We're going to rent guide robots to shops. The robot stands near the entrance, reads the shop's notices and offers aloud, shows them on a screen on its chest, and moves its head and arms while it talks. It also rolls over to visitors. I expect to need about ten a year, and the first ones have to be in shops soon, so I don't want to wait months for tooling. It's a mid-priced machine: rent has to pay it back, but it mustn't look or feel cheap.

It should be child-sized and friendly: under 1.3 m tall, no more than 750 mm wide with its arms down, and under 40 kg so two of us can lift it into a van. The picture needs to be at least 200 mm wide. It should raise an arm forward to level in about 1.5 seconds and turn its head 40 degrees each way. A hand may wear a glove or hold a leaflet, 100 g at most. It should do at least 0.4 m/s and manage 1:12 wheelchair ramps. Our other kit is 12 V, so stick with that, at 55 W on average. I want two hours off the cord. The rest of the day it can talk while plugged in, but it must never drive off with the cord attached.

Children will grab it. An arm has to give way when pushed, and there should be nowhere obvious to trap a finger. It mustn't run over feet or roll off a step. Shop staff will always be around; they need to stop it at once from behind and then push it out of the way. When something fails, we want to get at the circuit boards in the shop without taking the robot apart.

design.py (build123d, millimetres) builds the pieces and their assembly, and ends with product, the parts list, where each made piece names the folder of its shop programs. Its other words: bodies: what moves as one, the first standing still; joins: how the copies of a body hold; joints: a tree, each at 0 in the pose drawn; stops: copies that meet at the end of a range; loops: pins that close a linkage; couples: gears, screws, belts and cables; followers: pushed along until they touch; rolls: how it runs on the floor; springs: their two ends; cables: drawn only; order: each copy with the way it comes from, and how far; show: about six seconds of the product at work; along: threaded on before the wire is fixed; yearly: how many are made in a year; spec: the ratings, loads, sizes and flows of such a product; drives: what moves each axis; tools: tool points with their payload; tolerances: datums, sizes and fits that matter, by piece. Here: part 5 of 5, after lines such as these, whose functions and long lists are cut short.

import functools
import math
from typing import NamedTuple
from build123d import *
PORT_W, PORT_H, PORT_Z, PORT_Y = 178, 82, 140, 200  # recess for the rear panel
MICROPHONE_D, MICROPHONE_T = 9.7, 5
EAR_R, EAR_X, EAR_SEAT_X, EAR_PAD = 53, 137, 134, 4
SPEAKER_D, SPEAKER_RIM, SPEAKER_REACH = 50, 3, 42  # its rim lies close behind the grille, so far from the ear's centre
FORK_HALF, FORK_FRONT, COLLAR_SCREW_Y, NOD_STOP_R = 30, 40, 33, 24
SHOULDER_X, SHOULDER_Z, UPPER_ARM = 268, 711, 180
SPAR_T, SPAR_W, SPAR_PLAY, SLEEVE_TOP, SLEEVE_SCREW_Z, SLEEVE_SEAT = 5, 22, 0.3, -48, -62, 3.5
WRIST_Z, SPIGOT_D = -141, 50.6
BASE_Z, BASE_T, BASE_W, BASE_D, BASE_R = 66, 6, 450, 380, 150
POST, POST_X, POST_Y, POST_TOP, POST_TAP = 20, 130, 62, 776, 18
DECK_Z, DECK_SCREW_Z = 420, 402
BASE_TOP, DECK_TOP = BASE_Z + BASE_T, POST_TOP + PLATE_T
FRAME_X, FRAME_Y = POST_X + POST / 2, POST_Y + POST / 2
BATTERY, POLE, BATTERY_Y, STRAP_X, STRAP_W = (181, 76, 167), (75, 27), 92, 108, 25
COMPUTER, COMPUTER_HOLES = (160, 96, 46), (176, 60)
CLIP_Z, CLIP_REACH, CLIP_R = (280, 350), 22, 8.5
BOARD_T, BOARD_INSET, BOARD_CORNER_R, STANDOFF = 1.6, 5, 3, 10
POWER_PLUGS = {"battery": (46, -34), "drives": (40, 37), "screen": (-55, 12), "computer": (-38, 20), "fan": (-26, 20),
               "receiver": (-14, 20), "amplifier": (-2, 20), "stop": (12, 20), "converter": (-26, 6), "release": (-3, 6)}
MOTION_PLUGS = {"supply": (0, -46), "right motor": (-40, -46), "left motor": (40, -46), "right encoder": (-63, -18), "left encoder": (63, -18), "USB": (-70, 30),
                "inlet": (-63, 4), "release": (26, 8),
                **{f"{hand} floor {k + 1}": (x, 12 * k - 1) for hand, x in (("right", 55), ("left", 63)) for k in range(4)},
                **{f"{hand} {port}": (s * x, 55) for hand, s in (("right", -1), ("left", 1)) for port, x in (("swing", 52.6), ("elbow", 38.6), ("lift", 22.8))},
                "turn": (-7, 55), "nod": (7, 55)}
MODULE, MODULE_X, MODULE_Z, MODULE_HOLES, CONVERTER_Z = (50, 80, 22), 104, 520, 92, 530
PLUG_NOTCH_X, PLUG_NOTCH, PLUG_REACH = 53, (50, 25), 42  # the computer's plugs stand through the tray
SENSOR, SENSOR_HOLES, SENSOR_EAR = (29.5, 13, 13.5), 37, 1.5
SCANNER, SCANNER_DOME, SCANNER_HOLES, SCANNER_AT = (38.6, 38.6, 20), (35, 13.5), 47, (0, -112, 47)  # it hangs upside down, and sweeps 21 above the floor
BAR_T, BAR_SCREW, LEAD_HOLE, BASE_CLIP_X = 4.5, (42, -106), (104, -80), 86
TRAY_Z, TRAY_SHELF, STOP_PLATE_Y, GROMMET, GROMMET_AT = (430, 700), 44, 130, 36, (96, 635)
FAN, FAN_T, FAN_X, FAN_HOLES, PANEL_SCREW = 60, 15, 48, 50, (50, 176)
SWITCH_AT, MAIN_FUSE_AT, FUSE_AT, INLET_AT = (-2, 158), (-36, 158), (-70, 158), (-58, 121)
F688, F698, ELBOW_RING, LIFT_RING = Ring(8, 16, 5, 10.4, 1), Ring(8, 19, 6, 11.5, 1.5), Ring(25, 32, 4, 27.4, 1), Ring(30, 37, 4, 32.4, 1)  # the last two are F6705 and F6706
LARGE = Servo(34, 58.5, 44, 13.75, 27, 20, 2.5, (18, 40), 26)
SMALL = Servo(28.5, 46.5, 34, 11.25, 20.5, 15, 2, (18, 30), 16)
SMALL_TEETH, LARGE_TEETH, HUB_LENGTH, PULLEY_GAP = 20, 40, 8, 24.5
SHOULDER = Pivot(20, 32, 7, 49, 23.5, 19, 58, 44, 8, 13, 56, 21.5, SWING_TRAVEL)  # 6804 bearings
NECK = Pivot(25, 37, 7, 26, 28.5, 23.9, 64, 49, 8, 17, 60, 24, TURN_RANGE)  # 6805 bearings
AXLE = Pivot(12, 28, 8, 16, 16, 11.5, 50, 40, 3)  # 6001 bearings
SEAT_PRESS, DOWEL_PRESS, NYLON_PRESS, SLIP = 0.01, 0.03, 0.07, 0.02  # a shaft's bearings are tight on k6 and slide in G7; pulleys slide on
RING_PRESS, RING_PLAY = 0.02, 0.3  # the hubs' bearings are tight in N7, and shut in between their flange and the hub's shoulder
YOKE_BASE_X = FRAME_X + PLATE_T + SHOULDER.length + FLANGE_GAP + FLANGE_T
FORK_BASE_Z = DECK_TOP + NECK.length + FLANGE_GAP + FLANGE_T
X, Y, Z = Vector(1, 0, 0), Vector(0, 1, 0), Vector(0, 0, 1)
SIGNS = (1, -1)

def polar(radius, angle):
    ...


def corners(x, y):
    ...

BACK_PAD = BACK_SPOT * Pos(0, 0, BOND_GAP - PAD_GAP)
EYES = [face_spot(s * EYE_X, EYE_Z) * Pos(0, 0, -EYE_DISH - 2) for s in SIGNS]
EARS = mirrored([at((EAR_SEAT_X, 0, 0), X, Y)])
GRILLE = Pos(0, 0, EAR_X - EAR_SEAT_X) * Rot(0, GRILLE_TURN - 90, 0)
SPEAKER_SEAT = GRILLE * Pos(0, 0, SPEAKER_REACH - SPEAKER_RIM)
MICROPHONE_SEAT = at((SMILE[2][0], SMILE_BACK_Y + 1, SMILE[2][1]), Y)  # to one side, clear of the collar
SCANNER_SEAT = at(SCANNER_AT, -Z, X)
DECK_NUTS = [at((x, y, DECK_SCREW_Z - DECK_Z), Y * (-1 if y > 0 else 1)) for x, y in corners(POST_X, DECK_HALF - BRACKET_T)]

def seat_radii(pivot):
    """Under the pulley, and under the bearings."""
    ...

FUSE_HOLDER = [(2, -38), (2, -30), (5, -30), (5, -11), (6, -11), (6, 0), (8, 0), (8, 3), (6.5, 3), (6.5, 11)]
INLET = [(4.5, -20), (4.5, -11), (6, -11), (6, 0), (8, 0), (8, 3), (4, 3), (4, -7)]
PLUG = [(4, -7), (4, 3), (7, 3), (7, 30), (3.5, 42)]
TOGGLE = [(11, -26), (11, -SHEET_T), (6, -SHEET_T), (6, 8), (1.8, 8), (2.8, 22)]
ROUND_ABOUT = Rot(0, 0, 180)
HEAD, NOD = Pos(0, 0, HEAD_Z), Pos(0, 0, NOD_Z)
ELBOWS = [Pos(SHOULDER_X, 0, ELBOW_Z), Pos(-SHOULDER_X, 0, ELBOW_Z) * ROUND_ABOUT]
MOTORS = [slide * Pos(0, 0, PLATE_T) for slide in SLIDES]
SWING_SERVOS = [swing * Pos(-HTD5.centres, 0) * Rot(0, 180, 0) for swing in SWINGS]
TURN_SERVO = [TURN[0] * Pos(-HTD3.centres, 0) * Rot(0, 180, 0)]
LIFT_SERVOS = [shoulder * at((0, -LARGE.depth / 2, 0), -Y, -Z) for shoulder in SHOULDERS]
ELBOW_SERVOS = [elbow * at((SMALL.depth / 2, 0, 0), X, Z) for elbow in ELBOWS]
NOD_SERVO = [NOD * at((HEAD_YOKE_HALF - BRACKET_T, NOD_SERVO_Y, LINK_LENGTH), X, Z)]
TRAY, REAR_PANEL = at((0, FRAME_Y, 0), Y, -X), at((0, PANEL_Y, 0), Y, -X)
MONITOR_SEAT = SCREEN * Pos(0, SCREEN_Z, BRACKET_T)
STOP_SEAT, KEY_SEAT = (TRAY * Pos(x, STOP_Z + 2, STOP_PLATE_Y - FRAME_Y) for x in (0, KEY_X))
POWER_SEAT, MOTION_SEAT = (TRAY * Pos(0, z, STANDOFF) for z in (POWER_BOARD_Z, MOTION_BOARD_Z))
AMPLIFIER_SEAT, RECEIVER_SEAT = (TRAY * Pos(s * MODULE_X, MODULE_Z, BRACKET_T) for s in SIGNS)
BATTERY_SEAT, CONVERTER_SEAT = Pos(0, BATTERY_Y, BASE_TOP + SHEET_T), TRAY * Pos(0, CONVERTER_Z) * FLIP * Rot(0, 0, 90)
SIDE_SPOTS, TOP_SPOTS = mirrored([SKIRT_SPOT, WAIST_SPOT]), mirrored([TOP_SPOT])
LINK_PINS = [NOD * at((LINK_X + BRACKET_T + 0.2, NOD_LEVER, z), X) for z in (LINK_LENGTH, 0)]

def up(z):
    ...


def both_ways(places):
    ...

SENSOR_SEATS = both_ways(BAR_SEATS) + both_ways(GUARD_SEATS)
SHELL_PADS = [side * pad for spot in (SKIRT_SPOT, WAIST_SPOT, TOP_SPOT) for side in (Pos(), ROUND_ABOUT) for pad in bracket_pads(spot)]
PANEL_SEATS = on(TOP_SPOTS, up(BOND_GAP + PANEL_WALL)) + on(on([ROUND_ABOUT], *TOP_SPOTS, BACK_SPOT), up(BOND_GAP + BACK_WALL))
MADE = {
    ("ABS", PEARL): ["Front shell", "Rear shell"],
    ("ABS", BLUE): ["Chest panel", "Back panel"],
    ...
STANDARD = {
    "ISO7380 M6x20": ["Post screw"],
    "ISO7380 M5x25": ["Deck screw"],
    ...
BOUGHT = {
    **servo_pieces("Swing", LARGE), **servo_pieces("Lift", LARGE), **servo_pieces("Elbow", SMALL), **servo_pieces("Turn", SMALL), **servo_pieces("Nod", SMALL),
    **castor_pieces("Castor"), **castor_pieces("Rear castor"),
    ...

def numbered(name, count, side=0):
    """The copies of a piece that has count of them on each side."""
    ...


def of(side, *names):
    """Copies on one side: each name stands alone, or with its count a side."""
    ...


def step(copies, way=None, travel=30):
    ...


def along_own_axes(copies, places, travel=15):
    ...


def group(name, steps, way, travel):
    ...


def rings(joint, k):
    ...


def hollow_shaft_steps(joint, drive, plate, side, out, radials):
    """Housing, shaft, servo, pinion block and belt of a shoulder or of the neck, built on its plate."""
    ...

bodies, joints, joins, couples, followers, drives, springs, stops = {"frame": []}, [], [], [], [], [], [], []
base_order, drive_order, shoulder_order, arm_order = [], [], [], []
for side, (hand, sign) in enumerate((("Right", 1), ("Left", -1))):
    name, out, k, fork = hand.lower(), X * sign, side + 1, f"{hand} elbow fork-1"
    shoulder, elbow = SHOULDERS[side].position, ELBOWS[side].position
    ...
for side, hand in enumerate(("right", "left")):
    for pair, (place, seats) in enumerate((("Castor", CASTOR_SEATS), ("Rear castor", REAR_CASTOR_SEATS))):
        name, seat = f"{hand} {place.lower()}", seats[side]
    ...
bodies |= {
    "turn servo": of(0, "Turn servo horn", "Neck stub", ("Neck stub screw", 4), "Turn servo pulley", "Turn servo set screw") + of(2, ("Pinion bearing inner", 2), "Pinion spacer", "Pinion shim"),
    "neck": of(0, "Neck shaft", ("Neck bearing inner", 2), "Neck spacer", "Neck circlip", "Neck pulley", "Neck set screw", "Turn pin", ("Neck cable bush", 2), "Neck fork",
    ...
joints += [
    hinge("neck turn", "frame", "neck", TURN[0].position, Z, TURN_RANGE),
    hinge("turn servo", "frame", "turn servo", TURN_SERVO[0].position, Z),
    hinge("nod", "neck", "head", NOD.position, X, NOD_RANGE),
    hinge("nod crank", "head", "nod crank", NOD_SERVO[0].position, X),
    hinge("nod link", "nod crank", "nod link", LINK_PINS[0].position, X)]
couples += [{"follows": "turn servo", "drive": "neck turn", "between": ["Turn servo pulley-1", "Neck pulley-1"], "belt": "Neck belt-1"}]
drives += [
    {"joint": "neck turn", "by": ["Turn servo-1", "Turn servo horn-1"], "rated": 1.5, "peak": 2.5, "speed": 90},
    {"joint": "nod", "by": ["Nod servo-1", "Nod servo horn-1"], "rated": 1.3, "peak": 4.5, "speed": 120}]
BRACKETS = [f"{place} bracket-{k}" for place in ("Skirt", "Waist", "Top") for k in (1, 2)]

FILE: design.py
PRESSED = {"Middle deck-1": of(0, ("Deck nut", 4), ("Computer nut", 4)), "Tray-1": of(0, ("Standoff", 8), ("Tray nut", 6), ("Converter nut", 2)),
           "Neck shaft-1": of(0, ("Neck bearing inner", 2), ("Neck cable bush", 2), "Turn pin"), "Neck housing-1": numbered("Neck dowel", 2), "Base plate-1": numbered("Base cable bush", 2),
           "Head yoke-1": numbered("Nod bearing outer", 2), "Hood-1": numbered("Bulkhead insert", 4) + numbered("Hood insert", 4), "Antenna-1": ["Antenna insert-1"],
           "Inlet-1": ["Adapter plug-1"], "Back bracket-1": ["Bracket insert-13"], **{bracket: numbered("Bracket insert", 2, k) for k, bracket in enumerate(BRACKETS)},
           **{f"Post-{k + 1}": of(k, "Post dowel") for k in range(4)}, **{f"Pinion block-{k + 1}": numbered("Pinion bearing outer", 2, k) for k in range(3)}}
GLUED = {"Front shell-1": ["Chest panel-1", "Seam strip-1", "Seam strip-2"], "Battery strap-1": ["Battery pad-1"], "Screen-1": ["Screen gasket-1"], "Screen window-1": numbered("Screen gasket", 2),
         "Face plate-1": ["Eye-1", "Eye-2", "Smile-1"], "Smile-1": ["Microphone-1"], "Antenna-1": ["Antenna ball-1"], "Ear-1": ["Speaker-1"], "Ear-2": ["Speaker-2"]}
joins += [[copy, host, how] for how, pairs in (("press", PRESSED), ("glue", GLUED)) for host, copies in pairs.items() for copy in copies]
joins += [["Neck circlip-1", "Neck shaft-1", "snap"], ["Grommet-1", "Tray-1", "snap"], ["Grommet-2", "Tray-1", "snap"]]

def ear_steps(side, out):
    """The loudspeaker goes in through the ear's mouth, and then forward into its seat."""
    back = (EARS[side] * GRILLE).z_axis.direction * (SPEAKER_RIM - SPEAKER_REACH)
    speaker_step = {"put": of(side, "Speaker"), "path": [[round(v, 2) for v in move] for move in (back, out * -EAR_R)]}
    return [*group(f"ear {side + 1}", [step(of(side, "Ear")), speaker_step], out, 30), step(numbered("Ear screw", 3, side), -out)]


order = [
    step("Base plate-1"), step(numbered("Base cable bush", 2), Z), step(numbered("Castor packing", 4), -Z), *base_order,
    step(numbered("Cable clip", 2, 4), -Z), step(numbered("Clip screw", 2, 4), -Z),
    *(s for k in range(4) for s in group(f"post {k + 1}", [step(of(k, "Post")), step(of(k, "Post dowel"), -Z, 15)], Z, 30)), step(numbered("Post screw", 4), -Z), *drive_order,
    step("Rear panel-1", Z), step(numbered("Rear panel screw", 2), Z), step("Fan-1", -Y), step(numbered("Fan screw", 4), Y), step(numbered("Fan nut", 4), -Y),
    step("Main switch-1", -Y), step("Panel nut-1", Y),
    step(["Main fuse-1", "Inlet fuse-1", "Inlet-1"], Y, 45), step(numbered("Panel nut", 4)[1:], -Y, 40),
    step("Battery tray-1", Z), step("Battery-1", Z), *group("strap", [step("Battery strap-1"), step("Battery pad-1", -Z, 175)], Z, 180), step(numbered("Strap screw", 2), Z),
    *group("middle deck", [step("Middle deck-1"), *along_own_axes(numbered("Deck nut", 4), DECK_NUTS), step(numbered("Computer nut", 4), -Z), step("Computer-1", Z),
                           step(numbered("Computer screw", 4), Z)], Z, 400),
    step(["Deck screw-1", "Deck screw-3"], Y, 35), step(["Deck screw-2", "Deck screw-4"], -Y, 35), *shoulder_order,
    *group("neck drive", hollow_shaft_steps("Neck", "Turn", "Top deck", 0, Z, (-Y, X)), Z, 60), step(numbered("Post screw", 4, 1), Z),
    step("Screen bracket-1", -Y), step(numbered("Screen bracket screw", 4), -Y),
    *group("screen", [step("Screen-1"), step("Screen gasket-1", -Y), step("Screen window-1", -Y), step("Screen gasket-2", -Y)], -Y, 30), step(numbered("Screen screw", 4), Y),
    *group("tray", [step("Tray-1"), step(of(0, ("Standoff", 8), ("Tray nut", 6)), -Y), step(numbered("Converter nut", 2), Y), step(numbered("Grommet", 2), Y),
                    step("Converter-1", -Y), step(numbered("Converter screw", 2), -Y), step(["Power board-1", "Motion board-1"], Y),
                    step(numbered("Board screw", 8), Y), step(["Amplifier-1", "Wireless receiver-1"], Y), step(numbered("Module screw", 4), Y),
                    step(["Stop contact block-1", "Release contact block-1"], Z, 50), step(["Stop button-1", "Brake release switch-1"], Y)], Y, 30),
    step(numbered("Tray screw", 4), Y), step(numbered("Cable clip", 4), Y), step(numbered("Clip screw", 4), Y),
    step(numbered("Cable clip", 4, 1), -Y), step(numbered("Clip screw", 4, 1), -Y),
    *(s for k, (bracket, way) in enumerate(zip(BRACKETS, (X, -X, X, -X, Z, Z)))
      for s in group(bracket, [step(bracket), *along_own_axes(numbered("Bracket insert", 2, k), SHELL_PADS[2 * k:])], way, 30)),
    *group("back bracket", [step("Back bracket-1"), *along_own_axes(["Bracket insert-13"], [ROUND_ABOUT * BACK_PAD])], Y, 30),
    step(numbered("Side bracket screw", 4), X), step(numbered("Side bracket screw", 4, 1), -X), step(numbered("Top bracket screw", 4), Z), step(numbered("Back bracket screw", 2), Y),
    *group("front", [step("Front shell-1"), step("Chest panel-1", -Y, 160), step("Seam strip-1", -X, 40), step("Seam strip-2", X, 40)], -Y, 250),
    step("Rear shell-1", Y, 250), *along_own_axes(numbered("Shell screw", 8), both_ways(SIDE_SPOTS)),
    step("Back panel-1", Y, 180), *along_own_axes(numbered("Panel screw", 5), PANEL_SEATS), *arm_order,
    step("Neck fork-1", Z), step(numbered("Fork screw", 4), Z), step("Collar-1", Z, 90), step(numbered("Collar screw", 2), Z),
    *group("head yoke", [step("Head yoke-1"), step(rings("Nod", 1), X), step(rings("Nod", 2), -X), step(["Nod servo-1", "Nod servo horn-1"], -X, 20),
                         step(numbered("Nod servo screw", 4), X), step("Nod crank-1", X), step(numbered("Crank screw", 4), X)], Z, 60),
    step("Nod pivot-1", X), step("Nod pivot-2", -X), step("Nod pin-1", -X),
    *({"put": [f"Nod nut-{k + 1}"], "path": [list(X * s * 10), [0, 0, NOD_STOP_R * (k < 2) + 6], list(Y * 80)]} for k, s in enumerate((-1, 1, 1))),
    *group("nod link", [step("Nod link-1"), step(["Crank bush-1", "Anchor bush-1"], -X)], X, 15), step(["Crank pin screw-1", "Anchor screw-1"], X), step("Anchor nut-1", -X, 15),
    *group("head", [
        step("Hood-1"), step(numbered("Bulkhead insert", 4) + numbered("Hood insert", 4), Y),
        *ear_steps(0, X), *ear_steps(1, -X),
        *group("antenna", [step("Antenna-1"), step("Antenna insert-1", -Z), step("Antenna ball-1", Z)], Z, 20), step("Antenna screw-1", -Z)], Z, 170),
    step(numbered("Head screw", 4), Y),
    *group("face", [step("Face plate-1"), *along_own_axes(numbered("Eye", 2), EYES), step("Smile-1", Y), step("Microphone-1", Y)], -Y, 100), step(numbered("Face screw", 4), Y),
    step("Rear hood-1", Y, 80), step(numbered("Hood screw", 4), Y), step("Adapter plug-1", Y)]


def plugged(seat, place):
    """Where a lead leaves its plug on a board, and a point straight above."""
    return [(seat * Pos(*place, height)).position for height in (BOARD_T + 6, BOARD_T + 16)]


def power(name):
    return plugged(POWER_SEAT, POWER_PLUGS[name])


def motion(name):
    return plugged(MOTION_SEAT, MOTION_PLUGS[name])


def terminal(seat, place, way, length=10):
    """Where a lead leaves a unit, and a point straight out from there."""
    return [(seat * Pos(Vector(*place) + way * reach)).position for reach in (0, length)]


def bus_socket(seat, servo, end):
    """The socket in a servo's tail (1) or nose (-1)."""
    return terminal(seat, (servo.length - servo.nose - 1 if end > 0 else 1 - servo.nose, 0, -servo.depth / 2), X * end, 8)


def through_tray(sign, dx, dz):
    """From the boards' side through a grommet to the front."""
    return [(sign * (GROMMET_AT[0] + dx), FRAME_Y + dy, GROMMET_AT[1] + dz) for dy in (12, -12)]


def up_the_post(sign, lane, face=1):
    """Through both clips on a rear post, or with face = -1 on a front one; they hold four leads side by side, and a thin one between."""
    dx, dy = [*corners(3, 3), (0, 0)][lane]
    return [(sign * (POST_X - CLIP_REACH + dx), face * (FRAME_Y + CLIP_R + dy), z) for z in (CLIP_Z[0] - 25, CLIP_Z[0], CLIP_Z[1], CLIP_Z[1] + 20)]


def cable(d, *runs, finish="black rubber"):
    """Each run is a body, then the points that it carries."""
    carriers, points = zip(*((body, Vector(point)) for body, *points in runs for point in points))
    ways = [(b - a).normalized() for a, b in zip(points, points[1:])]
    ways = [ways[0], ways[0], *((a + b).normalized() for a, b in zip(ways[1:-2], ways[2:-1])), ways[-1], ways[-1]]
    return {"d": d, "finish": finish, "through": [[body, [round(v, 1) for v in point], [round(v, 3) for v in way]] for body, point, way in zip(carriers, points, ways)]}


def fixed_cable(d, start, between, end, finish="black rubber"):
    return cable(d, ("frame", *start, *between, *end[::-1]), finish=finish)


def up_the_neck(x, y):
    return ("frame", (x, y, DECK_TOP - 72), (x, y, DECK_TOP - 30)), ("neck", (x, y, FORK_BASE_Z), (x, y, FORK_BASE_Z + 15))


def limb_cables(side, name, s):
    """The leads of one wheel and one arm; s is 1 at +x."""
    far = lambda *points: [(s * x, y, z) for x, y, z in points]
    to_shaft = lambda y: far((60, 26 + y, 672), (54, 4 + y, 698), (72, y, SHOULDER_Z), (92, y, SHOULDER_Z), (110, y, SHOULDER_Z))
    from_shaft = lambda y: far((YOKE_BASE_X - 12, y, SHOULDER_Z), (YOKE_BASE_X + 5, y, SHOULDER_Z))
    return [
        cable(5, (f"{name} carrier", *terminal(MOTORS[side], (21, 0, 100), X, 20)),
              ("frame", *far((70, 22 + s * 12, 205), (106, 52, 230)), *up_the_post(s, 1), *far((90, 108, 420), (56, 124, 480), (40, 118, 556)), *motion(f"{name} motor")[::-1])),
        cable(4, (f"{name} carrier", *terminal(MOTORS[side], (17, 0, 136), X, 20)),
              ("frame", *far((56, 22 + s * 14, 212), (100, 48, 236)), *up_the_post(s, 3), *far((84, 112, 420), (62, 126, 490), (62, 120, 586)), *motion(f"{name} encoder")[::-1])),
        fixed_cable(3, motion(f"{name} swing"), far((74, 112, 676), (126, 100, 604), (156, 64, 572), (166, 16, 570)), bus_socket(SWING_SERVOS[side], LARGE, 1)),
        cable(3.5, ("frame", *motion(f"{name} lift"), *far((50, 124, 684), (86, 106, 654)), *through_tray(s, -4, 9), *to_shaft(-2)),
              (f"{name} shoulder", *from_shaft(-2), *far((243, -1, 728))),
              (f"{name} upper arm", *far((254, 0, 746)), *bus_socket(LIFT_SERVOS[side], LARGE, -1)[::-1])),
        cable(3, ("frame", *motion(f"{name} elbow"), *far((62, 118, 682), (92, 106, 656)), *through_tray(s, 1, 10), *to_shaft(2)),
              (f"{name} shoulder", *from_shaft(2), *far((239, 11, 700))),
              (f"{name} upper arm", *far((245, 16, 679), (249, 16, 666), (256, 15, 651), (266, 4, 610)), *bus_socket(ELBOW_SERVOS[side], SMALL, 1)[::-1]))]


def from_the_base(s, lane, behind):
    """Up through a bush in the base plate and along a front post; a lead from behind first passes the clip under the plate."""
    dx, dy = [*corners(2.4, 2.4), (0, 0)][lane]
    (x, y), clip_x, clip_z = LEAD_HOLE, BASE_CLIP_X - CLIP_REACH + dx, BASE_Z - CLIP_R + dy
    clip = [(clip_x, 16, clip_z), (clip_x, -16, clip_z), (x - 20 + dx, y + 18, 50 + dy)] if behind else []
    return [*((s * u, v, z) for u, v, z in (*clip, (x + dx, y + dy, BASE_Z - 6), (x + dx, y + dy, BASE_Z + 3), (x + dx, y + dy, BASE_TOP + 14))), *up_the_post(s, lane, -1)]


def sensor_leads(name, s, seats):
    """Of the four rangers on one side, from front to rear, and of one scanner."""
    far = lambda *points: [(s * x, y, z) for x, y, z in points]
    ways = [[(56, -140, 54), (70, -104, 52), (92, -84, 50)], [(158, -82, 59), (122, -80, 50)], [(158, 82, 59), (108, 74, 56), (72, 42, 57)], [(52, 140, 54), (56, 104, 54), (60, 50, 55)]]
    leads = [fixed_cable(2.5, terminal(SENSOR_SEATS[seat], (0, SENSOR[1] / 2, SENSOR[2] * 0.7), Y, 6),
                         [*far(*way), *from_the_base(s, k, k > 1), *far((102 + 3 * k, -74, 450), (98 + 3 * k, 30, 600)), *through_tray(s, 3 * k - 6, 2)[::-1],
                          *far((80, 116, 630 + 6 * k))], motion(f"{name} floor {k + 1}")) for k, (seat, way) in enumerate(zip(seats, ways))]
    start = terminal(SCANNER_SEAT if s > 0 else ROUND_ABOUT * SCANNER_SEAT, (0, -SCANNER[1] / 2, 6), -Y)
    way = far((30, -70, 44), (88, -74, 48)) if s > 0 else far((30, 62, 48), (60, 36, 56))
    return [*leads, fixed_cable(3, start, [*way, *from_the_base(s, 4, s < 0), *far((114, -72, 430), (108, -46, 444))], terminal(COMPUTER_SEAT, (s * COMPUTER[0] / 2, -34, 0), X * s))]


RED = "red rubber"


def speaker_lead(side, s, pole):
    """All four leave the amplifier side by side, and the pairs part above the nod axis."""
    lane = 2 * s + pole
    return cable(1.6, ("frame", *terminal(AMPLIFIER_SEAT, (8 + 2 * lane, MODULE[1] / 2, 14), Y, 20), (-104 - lane, 102, 612), *through_tray(-1, 5 + lane, -7), (-40 + lane, 14, 680)),
                 *up_the_neck(lane, 3), ("head", (6 * s + lane, 18, 896), (22 * s + lane, 46, 922), (62 * s, 42, 950 + pole),
                                      *terminal(HEAD * EARS[side] * SPEAKER_SEAT, (0, 3 * pole, -26), -Z)[::-1]),
                 finish=RED if pole > 0 else "black rubber")


COMPUTER_SEAT = up(DECK_Z + 20)
POLES = [terminal(BATTERY_SEAT, (s * POLE[0], POLE[1], BATTERY[2] + 6), Z) for s in SIGNS]
FUSE_TIPS = [terminal(REAR_PANEL, (*place, FUSE_HOLDER[0][1]), -Z, 8) for place in (MAIN_FUSE_AT, FUSE_AT)]
INLET_PINS = [terminal(REAR_PANEL * Pos(*INLET_AT), (*polar(2.8, angle), INLET[0][1]), -Z) for angle in (90, -30, -150)]
SWITCH_FEED = terminal(REAR_PANEL, (*SWITCH_AT, TOGGLE[0][1]), -Z, 14)

# Rails
#   battery  12 V, 30 A on 4 mm2: sealed lead battery, main fuse on the rear panel close behind it, main switch, power board
#   adapter  13.8 V, 5 A: inlet, inlet fuse, and the battery's side of the main switch, so that it charges with the robot on or off;
#            a contact in the inlet links the motion board to minus until the plug opens it, and without that link the board holds the wheels
#   logic    12 V, 5 A from the converter, which is fused at 7.5 A and cuts off at 11 V: computer, amplifier, receiver, fan,
#            the screen behind 3 A, and the relay's coil through the stop button, so that the cut-off drops the drives too
#   drives   12 V, 25 A on 4 mm2 behind the relay, to the motion board: two wheel bridges behind 7.5 A each, the brakes behind 1.5 A, and eight servo ports with a fuse each
#   release  12 V, 0.7 A from behind the main switch, through a 2 A fuse and the key switch: both brakes are lifted only while the key is held over against its spring
#   5 V      from the motion board's controller: encoders and range sensors; from the computer's USB: the scanners
# Wheel motors: a VNH5019 bridge and a 2 x 1 mm2 lead each, held to 7 A; their encoders and brakes: controller inputs and a MOSFET, by a 6-core lead each
# Servos: own drivers and encoders, on RS-485, each by its own 4-core lead; at their peak torque a lift takes 3.3 A and the others under 2 A
# Through each hollow shoulder shaft: lift and elbow servo. Through the hollow neck shaft: nod servo, both loudspeakers from the amplifier, and the microphone to the computer
# Range sensors: a converter input and a 3-core lead each. They see the floor 124 or more ahead of every wheel (116 in reverse), and from 0.5 m/s it stands within 105
# Scanners: a USB lead each to the computer, which slows the robot for anything within 600 of the skirt, and stops it at 250
# The controller ramps the wheels at 0.8 m/s2, and stops them for a floor's edge, for a ranger that reads nothing, or when the computer falls silent
# It keeps each lift at 5 degrees or more, so that an arm also gives way inward
# The stop button drops the relay, so all drives lose their supply, the wheels' brakes fall in, and the arms sink against their gearing
cables = [
    fixed_cable(4.5, POLES[0], [(70, 136, 264), (52, 144, 220), (40, 140, 178)], FUSE_TIPS[0], RED),
    fixed_cable(4.5, terminal(REAR_PANEL, (MAIN_FUSE_AT[0], MAIN_FUSE_AT[1] + 5, -28), Y), [(22, 154, 192), (6, 144, 176)], SWITCH_FEED, RED),
    fixed_cable(2.5, INLET_PINS[0], [(70, 154, 134), (80, 160, 152)], terminal(REAR_PANEL, (FUSE_AT[0] - 5, FUSE_AT[1], -28), -X, 8), RED),
    fixed_cable(2.5, FUSE_TIPS[1], [(52, 140, 146), (18, 144, 148)], SWITCH_FEED, RED),
    fixed_cable(2.5, INLET_PINS[1], [(30, 146, 130), (-20, 142, 190), (-56, 140, 250), (-68, 128, 268)], POLES[1]),
    fixed_cable(4.5, terminal(REAR_PANEL, (SWITCH_AT[0], SWITCH_AT[1] + 11, -20), Y),
                [(-40, 156, 212), (-96, 142, 226), (-105, 106, 238), *up_the_post(-1, 2), (-72, 116, 420), (-46, 116, 464)], power("battery"), RED),
    fixed_cable(4.5, POLES[1], [(-90, 104, 295), (-110, 85, 330), *up_the_post(-1, 0)[2:], (-78, 118, 420), (-51, 116, 464)], power("battery")),
    fixed_cable(2, INLET_PINS[2], [(88, 156, 130), (106, 140, 190), (111, 104, 236), *up_the_post(1, 0), (92, 116, 420), (72, 124, 500), (70, 122, 604)], motion("inlet")),
    fixed_cable(2, power("release"), [(-6, 122, 548), (-40, 132, 640), (-84, 126, 698), (-92, 112, 720)], terminal(KEY_SEAT, (15, -6, -20), X), RED),
    fixed_cable(2, terminal(KEY_SEAT, (15, 6, -32), X), [(-96, 102, 716), (-76, 118, 684), (-34, 118, 650)], motion("release"), RED),
    fixed_cable(2, terminal(REAR_PANEL, (FAN_X, PORT_Z + FAN / 2, -10), Y), [(0, 164, 214), (94, 146, 226), (104, 104, 238), *up_the_post(1, 2), (70, 120, 420), (34, 122, 512)], power("fan")),
    fixed_cable(5, power("converter"), [(42, 120, 545), (86, 110, 598), *through_tray(1, 2, -8), (84, 42, 616), (36, 48, 594)], terminal(CONVERTER_SEAT, (-MODULE[0] / 2, 0, 12), -X), RED),
    *sensor_leads("right", 1, (0, 4, 5, 3)), *sensor_leads("left", -1, (1, 7, 6, 2)),
    fixed_cable(6, power("drives"), [(-30, 116, 560), (-10, 116, 574)], motion("supply"), RED),
    fixed_cable(3, power("stop"), [(-8, 122, 556), (14, 134, 640), (40, 116, 700), (42, 102, 722)], terminal(STOP_SEAT, (-15, 0, -30), -X)),
    fixed_cable(2.5, power("amplifier"), [(-12, 110, 532), (-52, 104, 530)], terminal(AMPLIFIER_SEAT, (-MODULE[0] / 2, 10, 16), -X, 8)),
    fixed_cable(2.5, power("receiver"), [(26, 110, 530), (54, 104, 516)], terminal(RECEIVER_SEAT, (MODULE[0] / 2, -8, 16), X, 8)),
    fixed_cable(3.5, power("computer"), [(42, 114, 520), (38, 112, 460)], terminal(COMPUTER_SEAT, (36, COMPUTER[1] / 2, -4), Y, PLUG_REACH)),
    fixed_cable(3.5, power("screen"), [(68, 114, 545), (88, 106, 610), *through_tray(1, -5, -6), (72, 14, 618)], terminal(MONITOR_SEAT, (75, -30, 0), -Z, 20)),
    fixed_cable(5, terminal(COMPUTER_SEAT, (COMPUTER[0] / 2, -18, 0), X), [(106, -20, 466), (86, -26, 570)], terminal(MONITOR_SEAT, (72, -42, 0), -Z, 20)),
    fixed_cable(3.5, terminal(MOTION_SEAT, (*MOTION_PLUGS["USB"], BOARD_T + 5), -X, 12), [(98, 94, 650), *through_tray(1, 7, 0), (96, 34, 600), (104, 20, 466)],
                terminal(COMPUTER_SEAT, (COMPUTER[0] / 2, 16, 0), X)),
    *(fixed_cable(2.5, terminal(seat, (0, -MODULE[1] / 2, 16), -Y, 14), [(s * 96, 100, 448), (s * 74, 104, 438)], terminal(COMPUTER_SEAT, (s * 62, COMPUTER[1] / 2, -4), Y, PLUG_REACH))
      for seat, s in ((AMPLIFIER_SEAT, -1), (RECEIVER_SEAT, 1))),
    *limb_cables(0, "right", 1), *limb_cables(1, "left", -1),
    fixed_cable(3, motion("turn"), [(34, 128, 696), (66, 108, 730), (92, 82, 786), (112, 34, 800), (114, 10, 798)], bus_socket(TURN_SERVO[0], SMALL, 1)),
    cable(3, ("frame", *motion("nod"), (-36, 128, 672), (-80, 104, 646), *through_tray(-1, -9, 0), (-30, 16, 668)), *up_the_neck(2, -2),
          ("head", (10, 4, 900), *bus_socket(NOD_SERVO[0], SMALL, -1)[::-1])),
    *(speaker_lead(side, s, pole) for side, s in enumerate(SIGNS) for pole in SIGNS),
    cable(2.5, ("frame", *terminal(COMPUTER_SEAT, (-COMPUTER[0] / 2, 0, 0), -X), (-102, 0, 462), (-50, -3, 620)), *up_the_neck(-3, -3),
          ("head", (-3, -14, 890), (10, -30, 904), (30, -48, 922), (42, -66, 918), *terminal(HEAD * MICROPHONE_SEAT, (0, 0, MICROPHONE_T), Z, 6)[::-1])),
    cable(7, ("frame", *terminal(REAR_PANEL, (*INLET_AT, PLUG[-1][1]), Z), (84, 282, 84), (150, 262, 12), (222, 170, 4), (277, 58, 4), (360, 38, 4), (450, 32, 4)))]  # the adapter's cord

product = {
    "name": "Guide robot with chest screen",
    "yearly": 10,
    "pieces": {
        **{name: {"folder": name.lower().replace(" ", "_"), "material": material, "finish": finish} for (material, finish), names in MADE.items() for name in names},
        **{name: {"bought": standard} for standard, names in STANDARD.items() for name in names},
        **BOUGHT},
    "bodies": bodies,
    "joins": joins,
    "joints": joints,
    "loops": [{"between": ["nod link", "neck"], "at": list(LINK_PINS[1].position), "axis": list(X)}],
    "couples": couples,
    "followers": followers,
    "springs": springs,
    "stops": stops,
    "drives": drives,
    "rolls": {"along": [0, -1, 0], "wheels": [["right wheel", "Drive wheel-1"], ["left wheel", "Drive wheel-2"], ["right castor", "Castor wheel-1"],
                                              ["left castor", "Castor wheel-2"], ["right rear castor", "Rear castor wheel-1"], ["left rear castor", "Rear castor wheel-2"]]},
    "tools": [{"on": f"Mitten-{k + 1}", "at": list((elbow * Pos(-18, 0, WRIST_Z - 80)).position), "payload_kg": 0.1} for k, elbow in enumerate(ELBOWS)],  # a glove or a leaflet
    "tolerances": {  # on the sizes as drawn, these bands make G7, k6, N7 and f6
        **{name: {"features": [{"at": [(pivot.seat + SLIP) / 2, 0, pivot.width / 2], "size": "JS7", "ra": 1.6}]}
           for name, pivot in (("Axle housing", AXLE), ("Shoulder housing", SHOULDER), ("Neck housing", NECK))},
        **{name: {"features": [{"at": [seat_radii(pivot)[1], 0, pivot.width / 2], "size": "js6", "ra": 0.8}]}
           for name, pivot in (("Axle", AXLE), ("Shoulder shaft", SHOULDER), ("Neck shaft", NECK))},
        **{name: {"features": [{"at": [(ring.seat - RING_PRESS) / 2, 0, SPAR_T / 2], "size": "JS7", "ra": 1.6}]} for name, ring in (("Arm spar", ELBOW_RING), ("Lift bearing plate", LIFT_RING))},
        **{name: {"features": [{"at": [(SLIP - ring.bore) / 2, 0, z], "size": "js6", "ra": 0.8}]}
           for name, ring, z in (("Elbow hub", ELBOW_RING, 0), ("Lift hub", LIFT_RING, 0), ("Shoulder stub", F698, PULLEY_GAP / 2), ("Neck stub", F698, PULLEY_GAP / 2))}},
    "cables": cables,
    "order": order,
    "show": [
        {"move": {"right lift": 5, "left lift": 5}, "seconds": 0.4},
        {"move": {"roll": 300}, "seconds": 1.5},
        {"move": {"nod": 20, "right elbow": 40, "left elbow": 40}, "seconds": 0.7},
        {"move": {"nod": -5, "neck turn": 40, "right swing": 90, "right lift": 35, "right elbow": 20}, "seconds": 1.2},
        {"move": {"nod": 12, "neck turn": -40, "right swing": 15, "right lift": 5, "right elbow": 80, "left swing": 90, "left lift": 35, "left elbow": 20}, "seconds": 1.3},
        {"move": {"nod": -8, "neck turn": 0, "right swing": 50, "left swing": 50, "right lift": 45, "left lift": 45, "right elbow": 85, "left elbow": 85}, "seconds": 1},
        {"move": {"nod": 0, "right swing": 0, "left swing": 0, "right lift": 5, "left lift": 5, "right elbow": 0, "left elbow": 0}, "seconds": 1}],
    "spec": {"size": [676, None, 1140], "grams": 30000, "volts": 12, "watts": 55, "run_hours": 2},
}
